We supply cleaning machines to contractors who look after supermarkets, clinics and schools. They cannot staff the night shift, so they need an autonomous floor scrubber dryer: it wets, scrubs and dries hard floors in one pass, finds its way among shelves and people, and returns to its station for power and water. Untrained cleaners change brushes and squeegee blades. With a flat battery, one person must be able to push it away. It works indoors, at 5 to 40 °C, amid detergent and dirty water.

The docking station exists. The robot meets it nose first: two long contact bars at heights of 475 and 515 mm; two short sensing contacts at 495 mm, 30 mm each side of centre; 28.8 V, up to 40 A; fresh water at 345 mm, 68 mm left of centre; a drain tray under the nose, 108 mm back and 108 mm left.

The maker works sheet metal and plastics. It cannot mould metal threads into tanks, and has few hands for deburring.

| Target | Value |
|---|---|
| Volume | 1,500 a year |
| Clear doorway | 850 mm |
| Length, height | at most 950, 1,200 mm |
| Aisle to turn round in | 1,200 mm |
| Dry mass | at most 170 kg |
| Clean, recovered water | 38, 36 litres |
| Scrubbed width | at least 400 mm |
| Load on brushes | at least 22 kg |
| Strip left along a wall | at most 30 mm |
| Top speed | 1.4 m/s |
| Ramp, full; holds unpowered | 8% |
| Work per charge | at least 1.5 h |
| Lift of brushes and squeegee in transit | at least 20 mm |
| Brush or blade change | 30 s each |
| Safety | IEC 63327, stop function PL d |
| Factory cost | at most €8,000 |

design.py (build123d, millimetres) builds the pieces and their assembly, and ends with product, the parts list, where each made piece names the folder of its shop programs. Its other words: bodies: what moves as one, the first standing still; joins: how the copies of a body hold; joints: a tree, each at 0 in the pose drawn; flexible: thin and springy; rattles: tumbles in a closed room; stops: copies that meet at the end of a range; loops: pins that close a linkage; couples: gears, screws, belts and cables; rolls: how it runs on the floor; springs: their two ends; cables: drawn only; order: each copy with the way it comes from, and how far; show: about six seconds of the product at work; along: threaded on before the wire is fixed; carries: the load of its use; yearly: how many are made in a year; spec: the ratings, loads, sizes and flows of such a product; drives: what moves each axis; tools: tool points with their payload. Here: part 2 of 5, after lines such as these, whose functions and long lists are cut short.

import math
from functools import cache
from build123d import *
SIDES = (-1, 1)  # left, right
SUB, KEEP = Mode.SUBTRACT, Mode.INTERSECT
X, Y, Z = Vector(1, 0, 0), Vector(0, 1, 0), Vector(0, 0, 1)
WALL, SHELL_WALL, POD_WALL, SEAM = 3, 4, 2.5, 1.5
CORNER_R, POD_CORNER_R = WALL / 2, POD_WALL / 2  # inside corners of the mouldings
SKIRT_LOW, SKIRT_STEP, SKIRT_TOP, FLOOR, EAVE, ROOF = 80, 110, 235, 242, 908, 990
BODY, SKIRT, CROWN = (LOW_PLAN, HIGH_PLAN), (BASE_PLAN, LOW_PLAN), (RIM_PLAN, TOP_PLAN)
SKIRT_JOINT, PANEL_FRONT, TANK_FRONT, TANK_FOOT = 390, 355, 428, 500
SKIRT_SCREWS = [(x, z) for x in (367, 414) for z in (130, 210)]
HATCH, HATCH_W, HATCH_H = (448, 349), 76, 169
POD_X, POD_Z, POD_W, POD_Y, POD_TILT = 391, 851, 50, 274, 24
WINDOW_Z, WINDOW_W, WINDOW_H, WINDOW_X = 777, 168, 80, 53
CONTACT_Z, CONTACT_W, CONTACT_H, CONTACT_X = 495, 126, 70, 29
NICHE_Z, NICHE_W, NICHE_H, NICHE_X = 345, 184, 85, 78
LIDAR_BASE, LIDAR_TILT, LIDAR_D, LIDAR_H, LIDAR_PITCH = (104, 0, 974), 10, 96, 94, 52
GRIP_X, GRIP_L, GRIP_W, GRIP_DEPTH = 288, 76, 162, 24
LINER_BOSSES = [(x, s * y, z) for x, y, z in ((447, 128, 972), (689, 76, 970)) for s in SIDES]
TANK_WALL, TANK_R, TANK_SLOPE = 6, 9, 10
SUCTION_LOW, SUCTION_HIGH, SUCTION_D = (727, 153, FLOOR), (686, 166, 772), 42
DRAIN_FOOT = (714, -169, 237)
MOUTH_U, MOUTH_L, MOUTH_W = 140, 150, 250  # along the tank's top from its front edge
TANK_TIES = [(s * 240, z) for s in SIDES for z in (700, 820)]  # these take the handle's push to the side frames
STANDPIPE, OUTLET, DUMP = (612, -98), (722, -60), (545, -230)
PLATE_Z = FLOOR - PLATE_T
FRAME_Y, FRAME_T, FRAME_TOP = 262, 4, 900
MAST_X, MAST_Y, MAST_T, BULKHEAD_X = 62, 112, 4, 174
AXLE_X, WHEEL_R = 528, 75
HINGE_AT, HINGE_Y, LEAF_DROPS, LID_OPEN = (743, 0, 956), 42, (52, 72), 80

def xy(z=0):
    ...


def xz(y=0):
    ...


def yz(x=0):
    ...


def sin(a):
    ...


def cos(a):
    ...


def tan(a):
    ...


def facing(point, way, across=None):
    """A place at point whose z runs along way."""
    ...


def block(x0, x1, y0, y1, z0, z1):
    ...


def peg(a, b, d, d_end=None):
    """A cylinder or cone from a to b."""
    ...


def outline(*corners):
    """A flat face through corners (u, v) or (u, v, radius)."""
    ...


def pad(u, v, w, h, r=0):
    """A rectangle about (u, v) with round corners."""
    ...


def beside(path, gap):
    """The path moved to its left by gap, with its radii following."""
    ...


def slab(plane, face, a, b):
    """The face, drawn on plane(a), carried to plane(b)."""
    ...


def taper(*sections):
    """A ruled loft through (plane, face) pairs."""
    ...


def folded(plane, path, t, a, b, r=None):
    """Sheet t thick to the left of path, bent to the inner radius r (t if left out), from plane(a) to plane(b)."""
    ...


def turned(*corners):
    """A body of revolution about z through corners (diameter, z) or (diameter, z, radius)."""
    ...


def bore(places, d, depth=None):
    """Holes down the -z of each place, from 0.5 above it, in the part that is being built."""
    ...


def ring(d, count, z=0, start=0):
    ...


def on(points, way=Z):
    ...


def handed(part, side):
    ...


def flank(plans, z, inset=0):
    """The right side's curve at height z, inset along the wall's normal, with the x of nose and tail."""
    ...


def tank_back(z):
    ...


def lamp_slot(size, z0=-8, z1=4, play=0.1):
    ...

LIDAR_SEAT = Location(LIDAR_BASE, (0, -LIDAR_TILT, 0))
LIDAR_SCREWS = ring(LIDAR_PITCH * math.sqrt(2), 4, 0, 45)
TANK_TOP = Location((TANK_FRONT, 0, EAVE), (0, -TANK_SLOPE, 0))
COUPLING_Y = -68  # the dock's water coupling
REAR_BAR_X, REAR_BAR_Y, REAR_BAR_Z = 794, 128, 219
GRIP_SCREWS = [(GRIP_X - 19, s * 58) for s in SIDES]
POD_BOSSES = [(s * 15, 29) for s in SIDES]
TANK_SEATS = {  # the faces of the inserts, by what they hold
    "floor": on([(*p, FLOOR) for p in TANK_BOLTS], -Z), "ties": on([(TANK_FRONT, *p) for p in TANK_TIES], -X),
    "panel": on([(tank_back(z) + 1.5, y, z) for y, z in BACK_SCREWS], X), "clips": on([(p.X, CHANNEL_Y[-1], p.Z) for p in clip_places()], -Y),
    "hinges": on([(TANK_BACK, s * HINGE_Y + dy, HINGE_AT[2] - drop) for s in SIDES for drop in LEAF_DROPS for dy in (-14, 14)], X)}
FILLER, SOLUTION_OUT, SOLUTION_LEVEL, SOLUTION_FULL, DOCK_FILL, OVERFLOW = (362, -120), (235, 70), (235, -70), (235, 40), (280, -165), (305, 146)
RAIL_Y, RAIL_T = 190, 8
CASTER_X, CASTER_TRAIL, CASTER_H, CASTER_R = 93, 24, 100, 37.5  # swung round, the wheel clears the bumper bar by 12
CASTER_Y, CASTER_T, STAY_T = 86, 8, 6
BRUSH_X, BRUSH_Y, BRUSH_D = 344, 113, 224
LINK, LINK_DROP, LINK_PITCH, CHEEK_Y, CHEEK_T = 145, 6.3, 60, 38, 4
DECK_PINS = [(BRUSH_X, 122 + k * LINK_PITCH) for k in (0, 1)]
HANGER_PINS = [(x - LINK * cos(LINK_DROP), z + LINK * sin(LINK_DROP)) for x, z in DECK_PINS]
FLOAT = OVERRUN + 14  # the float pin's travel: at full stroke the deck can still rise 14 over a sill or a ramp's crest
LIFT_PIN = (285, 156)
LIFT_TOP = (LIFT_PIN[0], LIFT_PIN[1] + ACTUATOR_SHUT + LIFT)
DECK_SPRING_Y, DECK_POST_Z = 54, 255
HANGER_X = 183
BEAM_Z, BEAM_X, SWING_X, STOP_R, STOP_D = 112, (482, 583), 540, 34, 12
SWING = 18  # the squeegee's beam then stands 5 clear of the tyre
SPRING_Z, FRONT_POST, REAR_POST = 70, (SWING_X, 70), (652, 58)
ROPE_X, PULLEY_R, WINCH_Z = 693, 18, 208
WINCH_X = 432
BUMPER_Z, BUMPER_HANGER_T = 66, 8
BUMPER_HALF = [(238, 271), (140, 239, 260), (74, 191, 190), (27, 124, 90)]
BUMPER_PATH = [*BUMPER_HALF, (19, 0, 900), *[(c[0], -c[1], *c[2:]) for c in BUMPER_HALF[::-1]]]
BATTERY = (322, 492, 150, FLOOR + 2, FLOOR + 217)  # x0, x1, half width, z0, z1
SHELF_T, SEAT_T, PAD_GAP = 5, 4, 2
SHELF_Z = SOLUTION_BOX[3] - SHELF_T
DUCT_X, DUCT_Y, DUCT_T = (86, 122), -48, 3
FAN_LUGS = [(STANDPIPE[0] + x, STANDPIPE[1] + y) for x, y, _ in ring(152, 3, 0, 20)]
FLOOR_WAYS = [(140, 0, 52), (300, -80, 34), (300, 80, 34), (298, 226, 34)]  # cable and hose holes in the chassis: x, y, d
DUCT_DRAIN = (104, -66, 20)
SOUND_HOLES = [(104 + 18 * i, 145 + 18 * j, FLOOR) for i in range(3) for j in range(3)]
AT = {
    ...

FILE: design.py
    "Side pod": [facing((POD_X, s * POD_Y, POD_Z), Y * s, -X * s) for s in SIDES],
    "Seat screw": on([(MAST_X, s * 34, z) for z in (858, 890) for s in SIDES], -X),
    "Lidar screw": [LIDAR_SEAT * facing((x, y, -WALL - SEAT_T), -Z) for x, y, _ in LIDAR_SCREWS],
    "Contact block screw": on([(MAST_X + MAST_T, s * 58, CONTACT_Z + dz) for s in SIDES for dz in (-14, 14)], X),
    "Bridge screw": on([(MAST_X + MAST_T + 2, s * 14, z + dz) for z in (NICHE_Z, WINDOW_Z) for dz in (-62, 62) for s in SIDES], X),
}
AT["Pod screw"] = [pod * facing((*p, FRAME_Y - FRAME_T - POD_Y), -Z) for pod in AT["Side pod"] for p in POD_BOSSES]

# Units on the bulkhead: (y, z, width, height, depth), each on two ears
UNITS = {"Computer": (0, 775, 150, 150, 62), "Servo drive": (0, 480, 150, 90, 40), "Contactor": (-55, 350, 44, 60, 50), "Fuse block": (40, 350, 84, 90, 36),
         "Converter": (-170, 640, 52, 110, 30), "Radio": (168, 740, 50, 90, 24), "Speaker": (170, 310, 50, 70, 24), "Inertial unit": (-170, 360, 36, 36, 16), "Safety relay": (170, 545, 45, 90, 56)}
AT["Unit screw"] = on([(BULKHEAD_X - 3, y + dy, z + s * (h / 2 + 7)) for y, z, w, h, _ in UNITS.values() for s in SIDES for dy in ((-w / 3, w / 3) if w > 100 else (0,))], -X)
BOARD_Z, BOARD_W, BOARD_H, BOARD_LIFT = 612, 160, 100, 10
BOARD_AT = facing((BULKHEAD_X - BOARD_LIFT, 0, BOARD_Z), -X, -Y)
BOARD_HOLES = [(i * (BOARD_W / 2 - 5), j * (BOARD_H / 2 - 5)) for i in SIDES for j in SIDES]
AT["Board standoff"] = [BOARD_AT * Location((*p, -BOARD_LIFT)) for p in BOARD_HOLES]
AT["Board screw"] = [BOARD_AT * Location((*p, 1.6)) for p in BOARD_HOLES]
# One latching socket for each loom, no two of one size, so that no plug fits the wrong one: its place, then its circuits and their poles
LOOMS = {
    "Water": ((-50, -40), {"Solution level": 2, "Solution full": 2, "Recovery level": 2, "Pump": 2, "Valve": 2, "Fill valve": 2, "Drain valve": 2}),
    "Charging": ((-23, -40), {"Dock relay": 2, "Dock sense": 2, "Charger": 2}),
    "Bus": ((-5, -40), {"Bus": 2}),
    "Chassis": ((22, -40), {"Right brake": 4, "Left brake": 4, "Squeegee lift": 5, "Fan": 3}),
    "Deck": ((54, -40), {"Deck lift": 5, "Right brush": 3, "Left brush": 3}),
    "Safety": ((-48, 40), {"Safety relay": 2, "Stop": 2, "Contactor": 2, "Edge": 2}),
    "Computer": ((-14, 40), {"Computer": 4}),
    "Top": ((30, 40), {"Front lamps": 2, "Rear lamps": 2, "Beacon": 2, "Start": 2, "Pause": 2, "Handle": 4, "Spare": 4}),
}
PLUGS = {"Supply": (-71, -14), "Lift supply": (71, -14),
         **{name: (u + 3 * (k - (len(circuits) - 1) / 2), v) for (u, v), circuits in LOOMS.values() for k, name in enumerate(circuits)}}  # where each lead leaves the control board
SOCKET_Z, SWITCH_Z = 372, 326


def bumper_end(side):
    """The bar's end: x runs forward along it, z outward."""
    end, along = Vector(BUMPER_HALF[0][0], side * BUMPER_HALF[0][1], BUMPER_Z), Vector(BUMPER_HALF[1][0] - BUMPER_HALF[0][0], side * (BUMPER_HALF[1][1] - BUMPER_HALF[0][1]), 0)
    return facing(end, along.cross(Z) * side, along)


AT["Bumper screw"] = [bumper_end(s) * Location((u, 0, 6)) for s in SIDES for u in (9, 22)]


def make_chassis_plate():
    curve, nose, _ = flank(BODY, FLOOR, 6)
    rear = tank_back(FLOOR)
    pts = [Vector(p.X, p.Y) for p in (curve @ (k * 0.97 / 10) for k in range(11))]
    right = [Edge.make_three_point_arc(*pts[k:k + 3]) for k in range(0, 10, 2)]
    ends = [Edge.make_three_point_arc(pts[0], (nose, 0), (pts[0].X, -pts[0].Y)), Edge.make_line(pts[-1], (pts[-1].X, -pts[-1].Y))]
    with BuildPart() as plate:
        add(slab(xy, Face(Wire(right + [e.mirror(Plane.XZ) for e in right] + ends)), PLATE_Z, FLOOR))
        add(block(rear - 3, 900, -300, 300, 0, 300), mode=SUB)
        add(block(HANGER_X, HANGER_X + 134, -CHEEK_Y - CHEEK_T - 0.2, CHEEK_Y + CHEEK_T + 0.2, 200, 300), mode=SUB)
        add([slab(xy, pad(x, y + math.copysign(40, y), w, w + 80, w / 2), 200, 300) for x, y, w in ((SUCTION_LOW[0] + 1, SUCTION_LOW[1], 50), (*DRAIN_FOOT[:2], 46))], mode=SUB)
        for x, y, d in FLOOR_WAYS + [DUCT_DRAIN, (*STANDPIPE, 60), (*OUTLET, 60), (*DUMP, 60)]:
            bore(on([(x, y, FLOOR)]), d)
        bore(AT["Frame screw"] + AT["Strap screw"] + AT["Winch screw"] + AT["Tail screw"], 6, 16)
        bore(AT["Fan screw"] + AT["Wet screw"] + AT["Valve screw"] + AT["Filter screw"], 5, 20)
        bore(AT["Tank washer"], 11)  # wide, for the tank's shrinkage and growth
        bore(on(SOUND_HOLES), 10)
    return plate.part


BRAKE_BOLTS = ring(58, 3, 0, 90)
STUD_D, AXLE_FLATS, TUBE_WAY = 20, 17, (572, 210)


def make_rail():
    with BuildPart() as rail:
        add(slab(xz, outline((175, PLATE_Z), (190, 196, 20), (450, 196, 30), (492, 36, 24), (564, 36, 24), (606, 196, 30), (650, 196, 20), (665, PLATE_Z)), 0, RAIL_T))
        add(peg((AXLE_X, -1, WHEEL_R), (AXLE_X, 9, WHEEL_R), STUD_D + 0.3) & block(AXLE_X - AXLE_FLATS / 2 - 0.1, AXLE_X + AXLE_FLATS / 2 + 0.1, -1, 9, 0, 200), mode=SUB)
        bore(on([(AXLE_X + u, RAIL_T, WHEEL_R + v) for u, v, _ in BRAKE_BOLTS], Y), 4.5)
        bore(on([(AXLE_X, RAIL_T, WHEEL_R - 27)], Y), 8.5)
        bore(on([(x, RAIL_T, 215) for x in (260, 400)], Y), 18)
        bore(pin_places([TUBE_WAY], RAIL_T), 28)
    return rail.part


def make_axle_beam():
    with BuildPart() as beam:
        add(folded(xz, [(BEAM_X[0], BEAM_Z + 25), (BEAM_X[0], BEAM_Z), (BEAM_X[1], BEAM_Z), (BEAM_X[1], BEAM_Z + 25)], 5, -RAIL_Y, RAIL_Y))
        bore(on([(SWING_X, 0, BEAM_Z + 5), (*FAN_LUGS[1], BEAM_Z + 5)]), 12.3)  # the swing post, and a driver's way to the fan
        bore(on([(FRONT_POST[0], s * FRONT_POST[1], BEAM_Z + 5) for s in SIDES]), 6)
        with BuildSketch(xy(BEAM_Z)):  # the swing's stop slot
            SlotArc(Edge.make_three_point_arc(*[(SWING_X - STOP_R * cos(a), STOP_R * sin(a)) for a in (-SWING + 0.3, 0, SWING - 0.3)]), STOP_D + 0.4)
        extrude(amount=5, mode=SUB)
    return beam.part


def make_caster_bracket():
    with BuildPart() as bracket:
        add(folded(yz, [(-CASTER_Y, PLATE_Z), (-CASTER_Y, CASTER_H), (CASTER_Y, CASTER_H), (CASTER_Y, PLATE_Z)], CASTER_T, CASTER_X - 37, CASTER_X + 38, 12))
        bore(AT["Caster screw"], 8)
        bore(AT["Spout screw"], 5, 13)
    return bracket.part


def make_bumper_stay():
    """Backs the bumper's nose on each side of the caster."""
    with BuildPart() as stay:
        add(slab(xz, outline((27.5, BUMPER_Z - 8, 2), (44, BUMPER_Z - 8, 6), (80, 112, 10), (80, 150, 5), (52, 150, 5), (52, 104, 10), (27.5, BUMPER_Z + 10, 2)), 0, STAY_T))
    return stay.part


def pin_places(pins, y):
    return on([(x, y, z) for x, z in pins], Y)


def make_hanger():
    (x, low), rear, top = HANGER_PINS[0], LIFT_TOP[0] + 14, LIFT_TOP[1] + FLOAT + 14
    with BuildPart() as hanger:
        add(slab(xz, outline((HANGER_X, low - 13, 10), (x + 13, low - 13, 10), (x + 13, 214, 10), (rear, 230), (rear, top, 10), (rear - 40, top, 20), (HANGER_X, FLOOR + 20, 20)), 0, CHEEK_T))
        bore(pin_places(HANGER_PINS, CHEEK_T), 10.2)
        bore(pin_places([(LIFT_TOP[0], DECK_POST_Z)], CHEEK_T), 6)
        add(slab(xz, pad(LIFT_TOP[0], LIFT_TOP[1] + FLOAT / 2, 10.4, FLOAT + 10, 5.2), -1, CHEEK_T + 1), mode=SUB)  # the actuator's pin floats in this slot
    return hanger.part


def make_bumper_hanger():
    with BuildPart() as hanger:
        add(slab(xy, outline((0, -10, 3), (40, -10, 3), (40, PLATE_Z - BUMPER_Z), (0, PLATE_Z - BUMPER_Z)), 0, BUMPER_HANGER_T))
        bore(on([(u, 0, BUMPER_HANGER_T) for u in (9, 22)]), 5)
    return hanger.part


SKIRT_BRACKET_Y = 286


def make_skirt_bracket():
    with BuildPart() as bracket:
        add(slab(xz, outline((352, 118, 8), (429, 118, 8), (429, PLATE_Z), (352, PLATE_Z)), 0, 4))
        bore(pin_places(SKIRT_SCREWS, 4), 4)
    return bracket.part


def make_rear_bar():
    with BuildPart() as bar:
        add(folded(xz, [(REAR_BAR_X, 209), (REAR_BAR_X, PLATE_Z), (753, PLATE_Z)], 3, -REAR_BAR_Y, REAR_BAR_Y))
        bore(AT["Rear bar screw"], 4.5)
        bore(AT["Tail screw"], 6.6)
        add(slab(xy, pad(777.5, 0, 9, 52, 4.5), 230, 240), mode=SUB)
    return bar.part


def make_squeegee_hook():
    with BuildPart() as hook:
        add(folded(xz, [(811, 211), (811, 228), (REAR_BAR_X, 228)], 3, -45, 45))
    return hook.part


def make_bumper_bar():
    with BuildPart() as bar:
        add(slab(xy, outline(*beside(BUMPER_PATH, 2), *beside(BUMPER_PATH, -2)[::-1]), BUMPER_Z - 10, BUMPER_Z + 10))
        bore(AT["Bumper screw"], 5.5)
    return bar.part


def make_side_frame(side):
    mine = lambda name: [p if side > 0 else facing((p.position.X, -p.position.Y, p.position.Z), Y * math.copysign(1, -Plane(p).z_dir.Y)) for p in AT[name] if p.position.Y * side > 200]
    with BuildPart() as frame:
        add(folded(yz, [(232, FLOOR), (FRAME_Y, FLOOR), (FRAME_Y, FRAME_TOP), (226, FRAME_TOP)], FRAME_T, 335, 492))
        add(slab(xz, outline((500, 500), (416, 600, 20), (416, 950), (500, 950)), 200, 300), mode=SUB)
        add(folded(xy, [(400, FRAME_Y - FRAME_T), (TANK_FRONT - FRAME_T, FRAME_Y - FRAME_T), (TANK_FRONT - FRAME_T, 220)], FRAME_T, TANK_TIES[0][1] - 25, TANK_TIES[1][1] + 20))  # flange for the tank
        bore([p for p in AT["Tie washer"] if p.position.Y > 0], 11)
        bore([p for p in AT["Frame screw"] if p.position.Y > 200], 6.6)
        bore(mine("Shelf screw"), 6)
        bore(mine("Shell screw") + mine("Side screw") + AT["Cowl screw"][1:], 4)
        bore(mine("Pod screw"), 5.5)
        bore(on([(POD_X, FRAME_Y, POD_Z + 4)], Y), 26)
        if side > 0:
            bore(on([(HATCH[0], FRAME_Y, z) for z in (SOCKET_Z, SWITCH_Z)], Y), 24.2)
    return handed(frame.part, side)


BULKHEAD_WAYS = on([(BULKHEAD_X + FRAME_T, s * y, z) for y, z in ((72, 276), (94, 402)) for s in SIDES], X)


def make_bulkhead():
    with BuildPart() as plate:
        add(folded(xz, [(BULKHEAD_X - 28, FLOOR), (BULKHEAD_X + FRAME_T, FLOOR), (BULKHEAD_X + FRAME_T, FRAME_TOP)], FRAME_T, -200, 200))
        add(slab(xy, pad(138, 0, 52, 52, 10), 230, 250), mode=SUB)
        bore(AT["Frame screw"][4:], 6.6)
        bore(AT["Shelf screw"][4:], 6)
        bore(AT["Mast screw"] + AT["Unit screw"], 4)
        bore(AT["Board standoff"], 3)
        bore(BULKHEAD_WAYS, 34)
    return plate.part


MAST_WAYS = [(460, 170), (760, 240)]  # side windows for cables and for changing the units: z, height
SENSOR_WAY = on([(MAST_X, 40, 830)], -X)


def make_mast():
    lip, y = BULKHEAD_X - MAST_T, MAST_Y
    with BuildPart() as mast:
        add(folded(xy, [(lip, y + 24), (lip, y), (MAST_X, y), (MAST_X, -y), (lip, -y), (lip, -y - 24)], MAST_T, FLOOR + 14, FRAME_TOP + 4))
        for z, w, h in ((NICHE_Z, NICHE_W + 6, NICHE_H + 6), (WINDOW_Z, 110, 44), (CONTACT_Z, 98, 64), (BOARD_Z, BOARD_W + 16, BOARD_H + 24)):
            add(slab(yz, pad(0, z, w, h, 10), MAST_X - 1, MAST_X + MAST_T + 1), mode=SUB)
        bore(on([(MAST_X, 0, 884)], -X), 22)
        bore(SENSOR_WAY, 16)
        add([slab(xz, pad(118, z, 68, h, 15), -y - 1, y + 1) for z, h in MAST_WAYS], mode=SUB)
        bore(AT["Mast screw"] + AT["Seat screw"] + AT["Contact block screw"] + AT["Duct screw"], 5.5)
        bore(AT["Front screw"] + AT["Nose screw"] + AT["Bridge screw"], 4)
    return mast.part


def make_water_duct():
    """Carries the dock's coupling, and walls it and its tube off from the electrics; a leak runs out through the floor."""
    (front, back), side = DUCT_X, MAST_T - MAST_Y
    with BuildPart() as duct:
        add(folded(xy, [(front - 16, side), (front + DUCT_T, side), (front + DUCT_T, DUCT_Y - DUCT_T), (back - DUCT_T, DUCT_Y - DUCT_T), (back - DUCT_T, side + 16)], DUCT_T, FLOOR + 1, NICHE_Z + 30))
        bore(AT["Duct screw"], 4, 8)
        bore(on([(front, COUPLING_Y, NICHE_Z)], -X), 14.2, 4)
    return duct.part


def make_shelf():
    """Its side flanges stand upward, so that the battery can slide out under it."""
    x0, y, top = BULKHEAD_X + FRAME_T, FRAME_Y - FRAME_T, SHELF_Z + SHELF_T
    with BuildPart() as shelf:
        add(folded(yz, [(-y, top + 32), (-y, SHELF_Z), (y, SHELF_Z), (y, top + 32)], SHELF_T, 345, 456))
        add(folded(xz, [(x0 + 30, top), (x0, top), (x0, SHELF_Z - 32)], SHELF_T, -185, 185))
        add(slab(xy, outline((x0 + 20, -185), (345, -225), (345, 225), (x0 + 20, 185)), SHELF_Z, top))
        bore(AT["Shelf screw"], 5)
        bore(AT["Solution washer"], 7.5)  # wide, for the tank's shrinkage and growth
        bore(on([(*p, top) for p in (SOLUTION_OUT, SOLUTION_LEVEL)]), 34)
    return shelf.part


def make_battery_tray():
    x0, x1, half = BATTERY[:3]
    with BuildPart() as tray:
        add(folded(xz, [(x0 - 4.2, FLOOR + 25), (x0 - 4.2, FLOOR), (x1 + 4.2, FLOOR), (x1 + 4.2, FLOOR + 25)], 2, -half - 30, half + 30))
        bore(AT["Strap screw"], 6.6)
    return tray.part


def make_battery_strap():
    half, z0, z1 = BATTERY[2] + 2.5, BATTERY[3], BATTERY[4] + PAD_GAP
    with BuildPart() as strap:
        add(folded(yz, [(-half - 28, z0), (-half, z0), (-half, z1), (half, z1), (half, z0), (half + 28, z0)], 2.5, 376, 438))
        bore(AT["Strap screw"], 6.6)
    return strap.part


def make_lidar_seat():
    x, under = MAST_X + MAST_T, Plane(LIDAR_SEAT * Location((0, 0, -WALL)))
    tip = under.from_local_coords((52, 0, 0))
    with BuildPart() as seat:
        add(folded(xz, [(tip.X, tip.Z), (x, tip.Z - (tip.X - x) * tan(LIDAR_TILT)), (x, 849)], SEAT_T, -46, 46))
        bore(AT["Seat screw"], 4)
        bore(AT["Lidar screw"], 5.5, SEAT_T + 1)
        bore([LIDAR_SEAT], 20)
        bore(on([(x, 0, 884)], -X), 22)
    return seat.part


DEPTH_CAMERAS = {"low": (NICHE_X + WALL + 1, NICHE_Z), "high": (WINDOW_X + WALL + 3, WINDOW_Z)}  # the face of each
DEPTH_CAMERA = (90, 25, 25)
AT["Camera screw"] = on([(x + DEPTH_CAMERA[2] + 2, s * 14, z) for x, z in DEPTH_CAMERAS.values() for s in SIDES], X)


def make_camera_bridge(which):
    (x, z), foot = DEPTH_CAMERAS[which], MAST_X + MAST_T
    x += DEPTH_CAMERA[2]
    with BuildPart() as bridge:
        add(folded(xz, [(foot, z + 70), (foot, z + 48), (x, z + 48), (x, z - 48), (foot, z - 48), (foot, z - 70)], 2, -24, 24))
        bore(AT["Bridge screw"] + AT["Camera screw"], 4.5, 3)
    return bridge.part


# ---- Charging contacts
STRIP_T = 10
STRIP_TAP = 6.1  # depth of the threads in their backs
LONG_STRIPS, SHORT_STRIPS = [(0, CONTACT_Z + s * 20) for s in SIDES], [(s * 30, CONTACT_Z) for s in SIDES]
LONG_STRIP, SHORT_STRIP = (112, 17, 38, 3), (52, 12, 24, 2)  # length, height, then pitch and number of tapped holes
STRIP_SEAT = CONTACT_X + 6
DOCK_LUG = (8, 1, 14, 5.6)  # DIN 46234 4-6: ring, thickness, reach and barrel
LUG_WINDOW = (-7, 29, 12)  # from, to and height: through it the dock's lead is screwed to the bare strip, with no plastic in the joint


def strip_holes(size):
    """The outer two fix the strip; a long strip's middle one takes its lead."""
    pitch, count = size[2:]
    return [pitch * (k - (count - 1) / 2) for k in range(count)]


AT["Strip screw"] = on([(STRIP_SEAT + WALL, y + u, z) for size, spots in ((LONG_STRIP, LONG_STRIPS), (SHORT_STRIP, SHORT_STRIPS)) for y, z in spots for u in strip_holes(size) if u], X)
AT["Dock lug"] = [facing((STRIP_SEAT, *p), X, Y) for p in LONG_STRIPS]
AT["Lug screw"] = on([(STRIP_SEAT + DOCK_LUG[1], *p) for p in LONG_STRIPS], X)


def make_contact_block():
    with BuildPart() as part:
        add(taper((yz(CONTACT_X), pad(0, CONTACT_Z, CONTACT_W - 0.4, CONTACT_H - 0.4, 9.3)), (yz(STRIP_SEAT + WALL), pad(0, CONTACT_Z, CONTACT_W, CONTACT_H, 9.5))))
        add(taper((yz(CONTACT_X - 1), pad(0, CONTACT_Z, CONTACT_W - 5, CONTACT_H - 5, 7)), (yz(STRIP_SEAT), pad(0, CONTACT_Z, CONTACT_W - 5.4, CONTACT_H - 5.4, 6.8))), mode=SUB)
        posts = [(p.position.Y, p.position.Z) for p in AT["Contact block screw"]]
        add([peg((STRIP_SEAT + 1, *p), (MAST_X, *p), 8.4, 7.8) for p in posts])
        add([cut for p in posts for cut in (peg((MAST_X + 1, *p), (MAST_X - 14, *p), 3.5, 3.2), peg((STRIP_SEAT - 1, *p), (MAST_X - 16.5, *p), 4.4, 3.9))], mode=SUB)
        bore(AT["Strip screw"], 4.5, 4)
        start, end, height = LUG_WINDOW
        add([slab(yz, pad(y + (start + end) / 2, z, end - start, height, 4), STRIP_SEAT - 1, STRIP_SEAT + WALL + 1) for y, z in LONG_STRIPS], mode=SUB)
    return part.part


def make_strip(size):
    with BuildPart() as strip:
        add(slab(xy, pad(0, 0, size[0], size[1], 4), 0, STRIP_T))
        bore(on([(u, 0, 0) for u in strip_holes(size)], -Z), 4, STRIP_TAP + 2)
    return strip.part


WINDOW_LINES = [((-68, 0), (68, 0)), *[((u, -22), (u, 22)) for u in (-48, 0, 48)]]


def make_window():
    with BuildPart() as window:
        add(slab(xy, pad(0, 0, WINDOW_W - 14, WINDOW_H - 14, 17), 0, 2))
        add([block(a[0] - 0.15, b[0] + 0.15, a[1] - 0.15, b[1] + 0.15, 1.7, 3) for a, b in WINDOW_LINES], mode=SUB)  # engraved grid
    return window.part


def lens_hollow(size, z0):
    return taper((xy(z0), pad(0, 0, size[0] - 3.6, size[1] - 3.6, size[1] / 2 - 2)), (xy(-1.4), pad(0, 0, size[0] - 4, size[1] - 4, size[1] / 2 - 2.2)))


def make_lens(size):
    with BuildPart() as lens:
        add(lamp_slot(size, -5, -3.5, 3))
        add(taper((xy(-3.6), pad(0, 0, *size, size[1] / 2 - 0.1)), (xy(0.4), pad(0, 0, size[0] - 0.2, size[1] - 0.2, size[1] / 2 - 0.2))))
        add(lens_hollow(size, -6), mode=SUB)
    return lens.part


LAMP_BOARD = (60, 19)


def make_lamp_board():
    with BuildPart() as board:
        add(slab(xy, pad(0, 0, *LAMP_BOARD, 2), 0, 1.6))
    return board.part


def make_control_board():
    with BuildPart() as board:
        add(slab(xy, pad(0, 0, BOARD_W, BOARD_H, 3), 0, 1.6))
        bore(on([(*p, 1.6) for p in BOARD_HOLES]), 3.2)
    return board.part


# ---- Under the lid
GASKET_T, GASKET_GAP, LINER_T = 10, 7, 3  # soft foam: the fan's suction draws the lid down to this gap
HINGE_SCREW_X = 712
AT["Liner screw"] = on([(x, y, z - LINER_T) for x, y, z in LINER_BOSSES], -Z)
AT["Leaf screw"] = on([(HINGE_SCREW_X, s * HINGE_Y + dy, LINER_BOSSES[2][2]) for s in SIDES for dy in (-14, 14)])
AT["Hinge screw"] = [p * Location((0, 0, 4)) for p in TANK_SEATS["hinges"]]
AT["Grip screw"] = on([(*p, ROOF - GRIP_DEPTH - WALL) for p in GRIP_SCREWS], -Z)


def make_lid_liner():
    seal = lambda x: (x, EAVE + (x - TANK_FRONT) * tan(TANK_SLOPE) + GASKET_GAP / cos(TANK_SLOPE))
    front, rear = LINER_BOSSES[0][2] - LINER_T, LINER_BOSSES[2][2] - LINER_T
    with BuildPart() as liner:
        add(folded(xz, [(436, front), (460, front), seal(460), seal(666), (678, rear), (722, rear)], LINER_T, -152, 152))
        add([cut for s in SIDES for cut in (TANK_TOP * block(238, 330, s * 88, s * 160, -30, 40), slab(xy, outline((698, s * 88), (730, s * 60), (730, s * 90)), 900, 1000))], mode=SUB)
        add(slab(xy, pad(712, 0, 48, 34, 4), 960, 980), mode=SUB)  # cable way
        bore(AT["Liner screw"], 4.5, LINER_T + 1)
        bore(AT["Leaf screw"], 5.5, LINER_T + 1)
    return liner.part


def make_lid_gasket():
    with BuildPart() as gasket:
        add(slab(xy, pad(0, 0, MOUTH_L + 44, MOUTH_W + 44, 44), 0, GASKET_T))
        add(slab(xy, pad(0, 0, MOUTH_L + 20, MOUTH_W + 20, 32), -1, GASKET_T + 1), mode=SUB)
    return gasket.part


BASKET_Y, BASKET_W, BASKET_DEPTH, BASKET_T, BASKET_DRAFT = 48, 88, 165, 2, 3


def basket_form(inset):
    l, w, draft = MOUTH_L - 4 - 2 * inset, BASKET_W - 2 * inset, 2 * BASKET_DEPTH * tan(BASKET_DRAFT)
    return taper((xy(inset - BASKET_DEPTH), pad(0, BASKET_Y, l - draft, w - draft, 10 - inset)), (xy(1 + inset), pad(0, BASKET_Y, l, w, 15 - inset)))


def make_debris_basket():
    with BuildPart() as basket:
        add([basket_form(0), slab(xy, pad(0, BASKET_Y, MOUTH_L + 17, BASKET_W + 5, 15), 0, BASKET_T)])
        add(basket_form(BASKET_T), mode=SUB)
        add(slab(xz, outline((-16, 9), (-12, -142, 20), (32, -142, 20), (36, 9)), BASKET_Y + 20, BASKET_Y + 60), mode=SUB)  # where the inlet pours in
        add([slab(xy, pad(k * 9, BASKET_Y, 3, 56, 1.5), -BASKET_DEPTH - 1, 4 - BASKET_DEPTH) for k in range(-6, 7)], mode=SUB)
    return basket.part


STANDPIPE_Z = (223, 880)


def make_standpipe():
    with BuildPart() as pipe:
        Cylinder(20, STANDPIPE_Z[1] - STANDPIPE_Z[0], align=(Align.CENTER, Align.CENTER, Align.MIN))
        Hole(18)
    return pipe.part


# ---- Hub wheels: z runs outward from the robot's middle plane
AXLE_SEAT = RAIL_Y + RAIL_T
COVER_Z, SHELL_Z, FACE_Z = 223, 229, 284
RIM_D, ROTOR_D, COVER_PCD, DOG_PCD, DOG_DEPTH = 130, 112, 121, 70, 8
INNER_BEARING, OUTER_BEARING = (25, 47, 12, 229), (15, 32, 9, 279)  # 6005 and 6002: bore, outside, width, z
SEAT_GRIP, SHAFT_GRIP, STATOR_GRIP = 0.02, 0.01, 0.04  # N7 for the outer rings, which turn under load; k5 for the 6005's inner ring
NOSE_SEAT = 14.99  # g6: the 6005 locates the wheel between shoulders and circlips, and the 6002 floats
STATOR_D, STATOR_FLATS, STUD_END, FLANGE_D = 22, 19, 166, 44
COVER_RING = (109, 2, 232)  # O-ring: bore, cord, z
DOWEL_GRIP = 0.03  # a dowel's hole is this much smaller than the m6 dowel
DOG_PLAY = 0.2  # the brake's rotor floats on the three dowels: this takes up the scatter of their places, and is 0.4 at the tread
STATOR_Z, STATOR_SEAT = (245, 271), (247, 263)
CLIP_Z = INNER_BEARING[3] + INNER_BEARING[2]
SHAFT_GROOVE, BORE_GROOVE = (23.9, CLIP_Z, CLIP_Z + 1.3), (49.5, CLIP_Z, CLIP_Z + 1.85)  # DIN 471 25 and DIN 472 47: diameter, from, to
AXLE_STUD = [(STUD_D - 1.6, STUD_END), (STUD_D, STUD_END + 0.8), (STUD_D, AXLE_SEAT), (FLANGE_D - 1, AXLE_SEAT), (FLANGE_D - 0.05, AXLE_SEAT + 0.5)]
AXLE_NOSE = [(FLANGE_D - 0.05, 206), (33, 206), (30, 207.5), (30, 228.5), (29, 229), (25 + SHAFT_GRIP, 229), (25 + SHAFT_GRIP, STATOR_SEAT[0] - 0.4), (24.2, STATOR_SEAT[0]), (STATOR_D + STATOR_GRIP, STATOR_SEAT[0]),
             (STATOR_D + STATOR_GRIP, STATOR_SEAT[1] - 0.5), (STATOR_D - 1, STATOR_SEAT[1]), (STATOR_FLATS - 0.4, STATOR_SEAT[1]), (STATOR_FLATS - 0.4, 278), (NOSE_SEAT, 278), (NOSE_SEAT, 287.5), (14, 288)]
AXLE_BORE, AXLE_BORE_END, LEAD_Z, LEAD_HOLE = 11, 275, 269.5, 9
ENCODER_WAY = (0, -25)  # through the stator's web
BRAKE_D, BRAKE_TOP, LEVER_RISE, LEVER_Y, LEVER_TURN = 110, 218, 70, 203.5, 30
SHELL_OUT = [(RIM_D - 1, SHELL_Z), (RIM_D, SHELL_Z + 0.5), (RIM_D, 280), (120, 280), (120, FACE_Z), (96, FACE_Z), (96, 286), (93, 287.5), (43, 287.5), (43, 291), (41, 292)]
SHELL_IN = [(ROTOR_D + 1, SHELL_Z), (ROTOR_D, SHELL_Z + 0.5), (ROTOR_D, 278), (33, 278), (32 - SEAT_GRIP, 278.5), (32 - SEAT_GRIP, 288), (26, 288), (26, 289.5)]
COVER_OUT = [(RIM_D - 1, COVER_Z), (RIM_D, COVER_Z + 0.5), (RIM_D, SHELL_Z), (ROTOR_D - 0.04, SHELL_Z), (ROTOR_D - 0.04, 234.5), (ROTOR_D - 1, 235), (58, 235), (58, 244), (57, 244.5)]
RING_GROOVE = (COVER_RING[2] - 1.35, COVER_RING[2] + 1.35)

COVER_IN = [(40, COVER_Z), (40, INNER_BEARING[3]), (47 - SEAT_GRIP, INNER_BEARING[3]), (47 - SEAT_GRIP, 244), (48, 244.5)]
WHEELS = [facing((AXLE_X, 0, WHEEL_R), Y * s, -X * s) for s in SIDES]


def wheels(*places):
    return [wheel * p for wheel in WHEELS for p in places or [Location()]]


COVER_SCREWS, BRAKE_DOGS = on(ring(COVER_PCD, 6, COVER_Z), -Z), on(ring(DOG_PCD, 3, COVER_Z), -Z)
AT["Cover screw"], AT["Brake dog"] = wheels(*COVER_SCREWS), wheels(*[p * Location((0, 0, -DOG_DEPTH)) for p in BRAKE_DOGS])
AT["Brake screw"] = wheels(*on([(u, v, RAIL_Y) for u, v, _ in BRAKE_BOLTS], -Z))


def make_wheel_axle():
    with BuildPart() as axle:
        add(turned((0, STUD_END), *AXLE_STUD, *AXLE_NOSE, (0, AXLE_NOSE[-1][1])))
        add(turned((0, STUD_END), (AXLE_BORE, STUD_END), (AXLE_BORE, AXLE_BORE_END), (0, AXLE_BORE_END + 2)), mode=SUB)
        add(peg((0, 0, LEAD_Z), (0, 14, LEAD_Z), LEAD_HOLE), mode=SUB)
        add(sleeve(30, *SHAFT_GROOVE), mode=SUB)
        add([block(s * AXLE_FLATS / 2, s * 12, -12, 12, STUD_END, AXLE_SEAT) for s in SIDES], mode=SUB)  # these flats hold the motor's torque in the rail
        add([block(s * STATOR_FLATS / 2, s * 14, -12, 12, *STATOR_SEAT) for s in SIDES], mode=SUB)  # and these take it from the stator
    return axle.part


def make_wheel_shell():
    with BuildPart() as shell:
        add(turned(*SHELL_OUT, (0, SHELL_OUT[-1][1]), (0, SHELL_IN[-1][1]), *SHELL_IN[::-1]))
        bore(on(ring(COVER_PCD, 6, SHELL_Z), -Z), 4, 12)
    return shell.part


def make_wheel_cover():
    with BuildPart() as cover:
        add(turned(*COVER_OUT, *COVER_IN[::-1]))
        bore(COVER_SCREWS, 4.5, 7)
        bore(BRAKE_DOGS, 6 - DOWEL_GRIP, DOG_DEPTH + 0.6)
        add(sleeve(BORE_GROOVE[0], 44, *BORE_GROOVE[1:]), mode=SUB)
        add(turned(*[(d, z) for d, z in zip((COVER_RING[0], ROTOR_D, ROTOR_D, COVER_RING[0]), sorted(RING_GROOVE * 2))]), mode=SUB)
    return cover.part


TREAD_COUNT = 24


def tyre_blank():
    return turned((RIM_D + 0.1, SHELL_Z), (2 * WHEEL_R, SHELL_Z, 2), (2 * WHEEL_R, FACE_Z, 2), (120.1, FACE_Z), (120.1, 280), (RIM_D + 0.1, 280))


def tread():
    mid = (SHELL_Z + FACE_Z) / 2
    rings = [turned((2 * WHEEL_R - 1.4, z - 0.7), (2 * WHEEL_R + 2, z - 0.7), (2 * WHEEL_R + 2, z + 0.7), (2 * WHEEL_R - 1.4, z + 0.7)) for z in (mid - 11, mid + 11)]
    sipes = [Location((0, 0, mid + s * 19), (0, 0, 360 * (k + (s == 0) / 2) / TREAD_COUNT)) * Location((WHEEL_R, 0, 0), (30 if s else -30, 0, 0)) * block(-0.8, 2, -0.7, 0.7, -12 + 3 * abs(s), 12 - 3 * abs(s))
             for k in range(TREAD_COUNT) for s in (-1, 0, 1)]
    return rings + sipes


def make_tyre():
    with BuildPart() as tyre:
        add(tyre_blank())
        add(tread(), mode=SUB)
    return tyre.part


# ---- Brush deck
SHROUD_R, SHROUD_Z, DECK_Z, DECK_T = 128, 40, 90, 6
MOTOR_BOLTS = ring(100, 4, 0, 45)
BRUSHES = [Location((BRUSH_X, s * BRUSH_Y, 0)) for s in SIDES]
NIPPLES = [(BRUSH_X - 36, s * 55) for s in SIDES]
BLADE_R, BLADE_ARC, GUARD_ARC, BLADE_SCREW_Z = SHROUD_R + 1, (39, 109), (43, 106), 68
HUB_Z, SHAFT_D, KEY_RISE = (50, 80), 14, 2.3
HUB_MAGNETS, HUB_PINS = ring(60, 3, HUB_Z[0]), ring(60, 3, HUB_Z[0], 60)
DECK_CHEEK_X = (318, 372)


def brushes(*places):
    return [brush * p for brush in BRUSHES for p in places or [Location()]]


AT["Motor screw"] = brushes(*on([(u, v, DECK_Z + DECK_T + 8) for u, v, _ in MOTOR_BOLTS]))
AT["Shroud screw"] = on([(BRUSH_X + dx, s * y, DECK_Z - WALL) for dx, y in ((40, 18 + 26), (0, 172)) for s in SIDES], -Z)
AT["Guard screw"] = [BRUSHES[1] * Location((0, 0, BLADE_SCREW_Z), (0, 0, a)) * facing((BLADE_R + 5, 0, 0), X) for a in (49, 57, 92, 100)]
GUARD_HOLES = [BRUSHES[1] * Location((0, 0, 98), (0, 0, a)) * facing((BLADE_R + 5, 0, 0), X) for a in (55, 90)]
SHROUD_HOLES = [BRUSHES[1] * Location((0, 0, 72), (0, 0, 128)) * facing((SHROUD_R + 5, 0, 0), X)]


def stadium(r):
    return pad(BRUSH_X, 0, 2 * r, 2 * (BRUSH_Y + r), r)


def shroud_form(inset):
    return taper((xy(SHROUD_Z - inset), stadium(SHROUD_R + 0.9 - inset)), (xy(DECK_Z - inset), stadium(SHROUD_R - inset)))


def make_shroud(drilled=True):
    with BuildPart() as shroud:
        add(shroud_form(0))
        fillet(shroud.edges().group_by(Axis.Z)[-1], 3)
        add(taper((xy(SHROUD_Z), stadium(SHROUD_R + 1.8)), (xy(SHROUD_Z + 16), stadium(SHROUD_R + 1.5))))  # rim band
        add(shroud_form(WALL), mode=SUB)
        fillet(shroud.edges(Select.LAST).group_by(Axis.Z)[-1], CORNER_R)
        bore(brushes(Location((0, 0, DECK_Z))), 52, 4)
        bore(on([(*p, DECK_Z) for p in NIPPLES]), 10, 4)
        bore(AT["Shroud screw"], 5.5, 4)
        bore(brushes(*on([(u, v, DECK_Z) for u, v, _ in MOTOR_BOLTS])), 8, 4)  # clear of the motor screws' tips
        if drilled:
            bore(AT["Guard screw"] + SHROUD_HOLES, 4.5, 12)
    return shroud.part


def splash_form(inset):
    top = SHROUD_R - WALL + 0.7 - inset
    return taper((xy(1 - inset), stadium(SHROUD_R + 2 - inset)), (xy(SHROUD_Z - 1), stadium(top)), (xy(SHROUD_Z + 14 + inset), stadium(top - 0.2)))


def make_splash_skirt():
    with BuildPart() as part:
        add(splash_form(0))
        add(splash_form(2.5), mode=SUB)
    return part.part


def make_deck_plate():
    with BuildPart() as plate:
        add(slab(xy, pad(BRUSH_X + 4, 0, 98, 372, 16), DECK_Z, DECK_Z + DECK_T))
        bore(brushes(Location((0, 0, DECK_Z + DECK_T))), 40.2)
        bore(AT["Motor screw"], 6, 15)
        bore(AT["Shroud screw"], 5)
        bore(on([(*p, DECK_Z + DECK_T) for p in NIPPLES]), 8)
    return plate.part


def make_deck_cheek():
    z = DECK_Z + DECK_T
    (x0, x1), (px, pz), (tx, tz) = DECK_CHEEK_X, LIFT_PIN, DECK_PINS[1]
    with BuildPart() as cheek:
        add(slab(xz, outline((x0, z), (x0, 112, 10), (px - 13, pz - 14, 10), (px - 13, pz + 12, 10), (tx - 8, tz + 13, 10), (tx + 14, tz + 13, 10), (x1, 112, 10), (x1, z)), 0, CHEEK_T))
        bore(pin_places(DECK_PINS + [LIFT_PIN], CHEEK_T), 10.2)
    return cheek.part


LINK_T, LINK_Y, BUSH_D = 6, CHEEK_Y + CHEEK_T + 1.3, 12


def make_lift_link():
    with BuildPart() as link:
        with BuildSketch():
            Rectangle(LINK, 17, align=(Align.MIN, Align.CENTER))
            with Locations((0, 0), (LINK, 0)):
                Circle(12)
                Circle(BUSH_D / 2, mode=SUB)
        extrude(amount=LINK_T)
    return link.part


PIN_D, PIN_HEAD = 9.95, (14, 3)
END_PLAY, SPRING_SPACER, SPACER_D = 0.8, 26, 14
LINK_GRIP, ACTUATOR_GRIP, ARM_GRIP, PULLEY_GRIP = 2 * (LINK_Y + LINK_T) + 0.4, 2 * (CHEEK_Y + CHEEK_T) + END_PLAY, 70 + END_PLAY, 50 + END_PLAY
FLOAT_GRIP = ACTUATOR_GRIP + 2 * SPRING_SPACER + 0.4


def pin_profile(grip):
    """Head below z = 0, and a groove for a DIN 6799 8 clip beyond the grip."""
    d, h = PIN_HEAD
    return [(d, -h), (d, 0), (PIN_D, 0), (PIN_D, grip), (8, grip), (8, grip + 1.05), (PIN_D, grip + 1.05), (PIN_D, grip + 3.2), (PIN_D - 1.6, grip + 4)]


def make_pin(grip):
    with BuildPart() as pin:
        add(turned((0, -PIN_HEAD[1]), *pin_profile(grip), (0, grip + 4)))
    return pin.part


HUB_PILOT = [(26, HUB_Z[0] - 14), (39.6, HUB_Z[0] - 3), (39.6, HUB_Z[0])]  # this cone finds the brush's centre hole as the deck comes down on it
HUB_OUT = [(76, HUB_Z[0]), (78, HUB_Z[0] + 1), (78, HUB_Z[0] + 12), (34, HUB_Z[0] + 12), (34, HUB_Z[1] - 0.5), (33, HUB_Z[1])]
HUB_WELL, BRUSH_SLOT = 22, 30


def make_brush_hub():
    with BuildPart() as hub:
        add(turned((SHAFT_D, HUB_Z[0]), (HUB_WELL, HUB_Z[0]), (HUB_WELL, HUB_PILOT[0][1]), *HUB_PILOT, *HUB_OUT, (SHAFT_D + 1, HUB_Z[1]), (SHAFT_D, HUB_Z[1] - 0.5)))
        add(block(0, SHAFT_D / 2 + KEY_RISE, -2.5, 2.5, *HUB_Z), mode=SUB)  # keyway, DIN 6885 5 x 5
        bore(on(HUB_MAGNETS, -Z), 15.1, 4)
        bore(on(HUB_PINS, -Z), 8 - DOWEL_GRIP, 13)
    return hub.part


def arc_strip(r, t, arc, z0, z1):
    """A strip t thick outside the radius r, over arc (from, to in degrees)."""
    return Solid.revolve(Plane.XZ * pad(r + t / 2, (z0 + z1) / 2, t, z1 - z0), arc[1] - arc[0], Axis.Z).rotate(Axis.Z, arc[0])


def make_side_blade():
    with BuildPart() as blade:
        add(BRUSHES[1] * arc_strip(BLADE_R, 3, BLADE_ARC, 22, 85))
        bore(AT["Guard screw"], 4.5)
    return blade.part


def make_blade_guard():
    with BuildPart() as guard:
        add(BRUSHES[1] * arc_strip(BLADE_R + 3, 2, GUARD_ARC, 46, 110))
        bore(AT["Guard screw"], 4.5)
        bore(GUARD_HOLES, 7)
    return guard.part


# ---- Squeegee
SQUEEGEE_W, BEAM_LOW, BEAM_TOP = 740, 18, 58
REAR_ARC, FRONT_ARC = (-60, 830), (-433, 1153)  # x of the centre, radius
SPIGOT_X, SPIGOT_D = 745, 38
KNOBS = [(744, s * 110) for s in SIDES]
ROLLERS = [(684, s * 335) for s in SIDES]
TRAILER_Y, TRAILER_X, TRAILER_Z, TRAILER_TRAIL = 215, 803, 87, 22
TRAILER_T, BAND_T = 4, 4
TRAILER_BOLTS = [(720, s * TRAILER_Y + dy) for s in SIDES for dy in (-13, 13)]
BAND_SCREW_Y, BAND_Z = [s * y for y in (115, 290) for s in SIDES], 32
ARM_PIN, ARM_T, YOKE_Y, YOKE_Z = (574, 90), 4, 30, (72, 110)
SQUEEGEE_LIFT = 15


def on_arc(arc, r, y, z, way):
    return Location((arc[0], 0, z), (0, 0, math.degrees(math.asin(y / arc[1])))) * facing((r, 0, 0), X * way)


AT["Blade screw"] = [on_arc(REAR_ARC, REAR_ARC[1] + 1.6, y, BAND_Z, 1) for y in BAND_SCREW_Y]  # countersunk in the beam's ribs
AT["Band screw"] = [on_arc(FRONT_ARC, FRONT_ARC[1] + 0.23, y, BAND_Z, -1) for y in BAND_SCREW_Y]
AT["Trailer screw"] = on([(*p, BEAM_TOP + TRAILER_T) for p in TRAILER_BOLTS])
BEAM_BOSSES = [(p, 8) for p in KNOBS] + [(p, 6) for p in ROLLERS + TRAILER_BOLTS]


def crescent(inset, top, half, slope=None):
    lean = (slope or (0.024 if inset else 0.016)) * (top - BEAM_LOW + inset)
    rear, front = (peg((x, 0, BEAM_LOW - inset - grow), (x, 0, top + grow), 2 * (r - way * inset), 2 * (r - way * (inset + lean))).rotate(Axis((x, 0, 0), Z), 180)
                   for (x, r), way, grow in ((REAR_ARC, 1, 0), (FRONT_ARC, -1, 1)))
    return (rear & block(600, 800, -half, half, 0, 100)).cut(front)


def beam_rib(y):
    x, r = REAR_ARC
    wedge = taper(*[(xy(z), pad(r - 0.8 + out / 2, 0, out + 1.6, w)) for z, out, w in ((BEAM_LOW, 3.2, 16), (BEAM_TOP - 3, -0.2, 8))])
    return Location((x, 0, 0), (0, 0, math.degrees(math.asin(y / r)))) * wedge


def make_squeegee_beam(drilled=True):
    with BuildPart() as beam:
        add(crescent(0, BEAM_TOP, SQUEEGEE_W / 2 - 4))
        chamfer(beam.edges().filter_by(GeomType.CIRCLE).group_by(Axis.Z)[-1], 2)
        add([beam_rib(y) for y in BAND_SCREW_Y])
        add(crescent(3.2, BEAM_TOP - 3.5, SQUEEGEE_W / 2), mode=SUB)
        add(peg((SPIGOT_X, 0, BEAM_TOP - 1), (SPIGOT_X, 0, BEAM_TOP + 28), SPIGOT_D + 0.6, SPIGOT_D - 0.4))
        add(peg((SPIGOT_X, 0, BEAM_TOP - 5), (SPIGOT_X, 0, BEAM_TOP + 29), 30.5, 32.5), mode=SUB)
        add([peg((*p, BEAM_TOP - 3), (*p, BEAM_TOP - 13), d + 6, d + 5) for p, d in BEAM_BOSSES])
        add([peg((*p, BEAM_TOP - 14), (*p, BEAM_TOP + 1), d - 3.4, d - 2) for p, d in BEAM_BOSSES], mode=SUB)  # cored
        if drilled:
            for p, d in BEAM_BOSSES:
                bore(on([(*p, BEAM_TOP)]), d, 14)
            bore(AT["Band screw"] + AT["Blade screw"], 4.5, 7)
            add([p * peg((0, 0, -2.25), (0, 0, 1), 4.5, 11) for p in AT["Blade screw"]], mode=SUB)
    return beam.part


def arc_piece(arc, r, t, half, z0, z1):
    a = math.degrees(math.asin(half / (r + t)))
    return Location((arc[0], 0, 0)) * arc_strip(r, t, (-a, a), z0, z1)


def make_blade(rear):
    arc, r = (REAR_ARC, REAR_ARC[1] - 6.4) if rear else (FRONT_ARC, FRONT_ARC[1] + 3.4)
    with BuildPart() as blade:
        add(arc_piece(arc, r, 3, SQUEEGEE_W / 2, 0, 51))
        bore(AT["Blade screw" if rear else "Band screw"], 4.5, 10)
        if not rear:  # notches let the water in
            add([on_arc(arc, r, y, 0, 1) * peg((0, 0, -1), (0, 0, 4), 10) for y in range(-300, 301, 75)], mode=SUB)
    return blade.part


def make_band(rear):
    arc, r = (REAR_ARC, REAR_ARC[1] - 6.2 - BAND_T) if rear else (FRONT_ARC, FRONT_ARC[1] + 6.2)
    with BuildPart() as band:
        add(arc_piece(arc, r, BAND_T, 312, BAND_Z - 11, BAND_Z + 11))
        bore(AT["Blade screw" if rear else "Band screw"], 4, 13)
    return band.part


def make_trailer_bracket():
    with BuildPart() as bracket:
        add(folded(xz, [(706, BEAM_TOP), (747, BEAM_TOP), (747, TRAILER_Z), (820, TRAILER_Z)], TRAILER_T, -23, 23))
        add(slab(xy, outline((706, -23, 5), (756, -23), (TRAILER_X + 14, -12, 10), (TRAILER_X + 14, 12, 10), (756, 23), (706, 23, 5)), 0, 120), mode=KEEP)
        bore(on([(x, y - TRAILER_Y, BEAM_TOP + TRAILER_T) for x, y in TRAILER_BOLTS[2:]]), 6.6)
        bore(on([(TRAILER_X, 0, TRAILER_Z + TRAILER_T)]), 8.5)
    return bracket.part


ROLLER_D, ROLLER_H = 79, 20
ROLLER_OUT = [(ROLLER_D - 2, 0), (ROLLER_D, 1), (ROLLER_D, ROLLER_H - 1), (ROLLER_D - 2, ROLLER_H)]
ROLLER_IN = [(12.1, 0), (12.1, ROLLER_H - 7), (ROLLER_D - 11, ROLLER_H - 7), (ROLLER_D - 9, ROLLER_H)]
SLEEVE_OUT = [(11, 0), (12, 0.5), (12, 15.3), (30, 15.3), (30, 18), (22, 21)]


def make_tip_roller():
    with BuildPart() as roller:
        add(turned(*ROLLER_OUT, *ROLLER_IN[::-1]))
    return roller.part


def make_roller_sleeve():
    with BuildPart() as sleeve:
        add(turned((6.5, 0), *SLEEVE_OUT, (6.5, SLEEVE_OUT[-1][1])))
    return sleeve.part


def make_squeegee_arm():
    y, (px, pz) = YOKE_Y + 1 + ARM_T, ARM_PIN
    wing_plan = [(643, y), (643, 68, 6), (700, 74, 10), (722, 132, 10), (760, 132, 10), (762, 60, 10), (742, 32, 6), (712, 32, 8)]
    with BuildPart() as arm:
        add(folded(yz, [(-y, 120), (-y, BEAM_TOP), (y, BEAM_TOP), (y, 120)], ARM_T, 550, 636))
        add(slab(xz, outline((598, BEAM_TOP - 1), (598, 72), (px - 14, pz - 13, 9), (px - 14, pz + 14, 10), (606, pz + 14, 8), (636, 73), (636, BEAM_TOP - 1)), -60, 60), mode=KEEP)
        add(slab(xy, outline((630, y - 9), (643, y - 9), *wing_plan[1:], *[(c[0], -c[1], *c[2:]) for c in wing_plan[:0:-1]], (643, 9 - y), (630, 9 - y)), BEAM_TOP, BEAM_TOP + ARM_T))
        bore(pin_places([ARM_PIN], y), 10.2, 2 * y + 1)
        add([slab(xy, pad(x + 20, y, 48.5, 8.5, 4.25), BEAM_TOP - 1, BEAM_TOP + ARM_T + 1) for x, y in KNOBS], mode=SUB)  # open to the rear: a squeegee that snags pulls out
        bore(on([(REAR_POST[0], s * REAR_POST[1], BEAM_TOP + ARM_T) for s in SIDES] + [(ROPE_X, 0, BEAM_TOP + ARM_T)]), 6)
    return arm.part


YOKE_X, YOKE_BORE, STOP_DEPTH = (SWING_X - STOP_R - 13, ARM_PIN[0] + 12), 23, 22


def make_yoke():
    with BuildPart() as yoke:
        add(slab(xy, pad(sum(YOKE_X) / 2, 0, YOKE_X[1] - YOKE_X[0], 2 * YOKE_Y, 8), *YOKE_Z))
        bore(on([(SWING_X, 0, YOKE_Z[1])]), YOKE_BORE, 40)
        bore(on([(SWING_X - STOP_R, 0, YOKE_Z[1])]), STOP_D - DOWEL_GRIP, STOP_DEPTH)
        bore(pin_places([ARM_PIN], YOKE_Y), 10, 2 * YOKE_Y + 1)
    return yoke.part


POST_PROFILE = [(30, YOKE_Z[0] - 6.7), (30, YOKE_Z[0] - 1.7), (19.95, YOKE_Z[0] - 1.7), (19.95, BEAM_Z - 0.5), (19, BEAM_Z), (12, BEAM_Z), (12, BEAM_Z + 20), (10, BEAM_Z + 21)]
SPANNER_HOLES = on([(s * 10, 0, POST_PROFILE[0][1]) for s in SIDES], -Z)


def make_swing_post():
    with BuildPart() as post:
        add(turned((0, POST_PROFILE[0][1]), *POST_PROFILE, (0, POST_PROFILE[-1][1])))
        add([p * turned((0, 1), (4, 1), (4, -2.6), (0, -3.8)) for p in SPANNER_HOLES], mode=SUB)  # for a pin spanner
    return post.part


PULLEY_AT = (ROPE_X - PULLEY_R, WINCH_Z - PULLEY_R)
PULLEY_OUT = [(48, -21.5), (48, -17), (2 * PULLEY_R - 2.5, -17), (2 * PULLEY_R - 2.5, 17), (48, 17), (48, 21.5)]  # a spool: the rope can neither jump off when slack nor rub when it swings


def make_pulley():
    with BuildPart() as pulley:
        add(turned((10.1, PULLEY_OUT[0][1]), *PULLEY_OUT, (10.1, PULLEY_OUT[-1][1])))
    return pulley.part


def make_winch_cheek(side):
    with BuildPart() as cheek:
        add(folded(yz, [(50, PLATE_Z), (22, PLATE_Z), (22, 150)], 3, WINCH_X - 6, ROPE_X + 9))
        add(slab(xz, outline((WINCH_X + 50, 140), (WINCH_X + 62, 176, 10), (ROPE_X + 20, 176), (ROPE_X + 20, 140)), 0, 60), mode=SUB)
        if side < 0:
            add(block(520, 720, 0, 60, PLATE_Z - 9, 250), mode=SUB)  # clear of the fan
        bore([facing((p.position.X, abs(p.position.Y), p.position.Z), -Z) for p in AT["Winch screw"] if p.position.Y * side > 0], 6.6)
        bore([p for p in AT["Actuator screw"] if p.position.Y > 0], 5.5)
        bore(pin_places([PULLEY_AT], 25), 10.2)
    return handed(cheek.part, side)


# Extension springs: outside, wire, coils, then the free and the fitted length, both inside the hooks, which go round the far sides of the posts
CENTRING_SPRING = (13, 1.5, 48, 94, math.dist(FRONT_POST, REAR_POST) + 6)  # 0.61 N/mm; 2 to 28 N over the swing
DECK_SPRING = (22, 2.5, 22, 91.5, LIFT_TOP[1] - DECK_POST_Z + SPACER_D / 2 + 3)  # 2.09 N/mm; with the deck's 13.5 kg, two give 20 kg on the brushes at 6 of overrun and 25 kg at 18


def make_spring(size):
    d, wire, _, _, length = size
    with BuildPart() as spring:
        Cylinder(d / 2, length, align=(Align.CENTER, Align.CENTER, Align.MIN))
        Hole(d / 2 - wire)
    return spring.part


# ---- Bought parts, to their catalogue sizes
BUTTON_HEADS = {3: (5.7, 1.65, 2), 4: (7.6, 2.2, 2.5), 5: (9.5, 2.75, 3), 6: (10.5, 3.3, 4)}  # diameter, height, key
CAP_HEADS = {4: (7, 3), 5: (8.5, 4), 6: (10, 5), 8: (13, 6)}


def hexagon(af, z0, z1):
    return slab(xy, outline(*[p[:2] for p in ring(af / cos(30), 6)]), z0, z1)


def sleeve(d, bore_d, z0, z1):
    return turned((bore_d, z0), (d, z0), (d, z1), (bore_d, z1))


def solid(*shapes, less=()):
    """A bought part's outside: these shapes, less those."""
    with BuildPart() as part:
        add(list(shapes))
        if less:
            add(list(less), mode=SUB)
    return part.part


def shank(d, length):
    return (0, -length), (0.76 * d, -length), (d, 0.12 * d - length), (d, 0)


def make_button_screw(d, length):
    head, h, key = BUTTON_HEADS[d]
    return solid(turned(*shank(d, length), (head, 0), (head, 0.15 * h), (0.85 * head, 0.55 * h), (0.45 * head, h), (0, h)), less=[hexagon(key, 0.4 * h, h + 1)])


def make_flanged_screw(length):
    return solid(turned(*shank(4, length), (9.4, 0), (9.4, 0.8), (7, 0.8), (3.4, 2.2), (0, 2.2)), less=[hexagon(2.5, 0.9, 3)])


def make_countersunk_screw():
    return solid(turned((0, -12), (3, -12), (4, -11.5), (4, -2.48), (8.96, 0), (0, 0)), less=[hexagon(2.5, -1.5, 1)])


def make_cap_screw(d, length):
    head, key = CAP_HEADS[d]
    return solid(turned(*shank(d, length), (head, 0), (head, 0.9 * d), (0.9 * head, d), (0, d)), less=[hexagon(key, d / 2, d + 1)])


def make_tapping_screw(length):
    return solid(turned((0, -length), (0.8, -length), (4.2, 3.4 - length), (4.2, 0), (8, 0), (8, 2), (5.2, 3.4), (0, 3.4)), less=[block(-2, 2, -0.5, 0.5, 1.6, 4), block(-0.5, 0.5, -2, 2, 1.6, 4)])


def make_nut(d, af, h):
    return solid(hexagon(af, 0, h), less=[peg((0, 0, -1), (0, 0, h + 1), d)])


def make_lock_nut(d, af, m, h):
    return solid(hexagon(af, 0, m), peg((0, 0, m), (0, 0, h), 0.94 * af, 0.8 * af), less=[peg((0, 0, -1), (0, 0, h + 1), d)])


def make_o_ring():
    d, cord, _ = COVER_RING
    return solid(Solid.make_torus((d + cord) / 2, cord / 2))


def make_ring(d, bore_d, z0, z1):
    return solid(sleeve(d, bore_d, z0, z1))


def make_round(d, z0, z1):
    return solid(peg((0, 0, z0), (0, 0, z1), d))


def make_e_clip():
    return solid(sleeve(16, 8, 0, 1), less=[slab(xy, outline((0, -3.6), (3, -3.6), (9, -5), (9, 5), (3, 3.6), (0, 3.6)), -1, 2)])
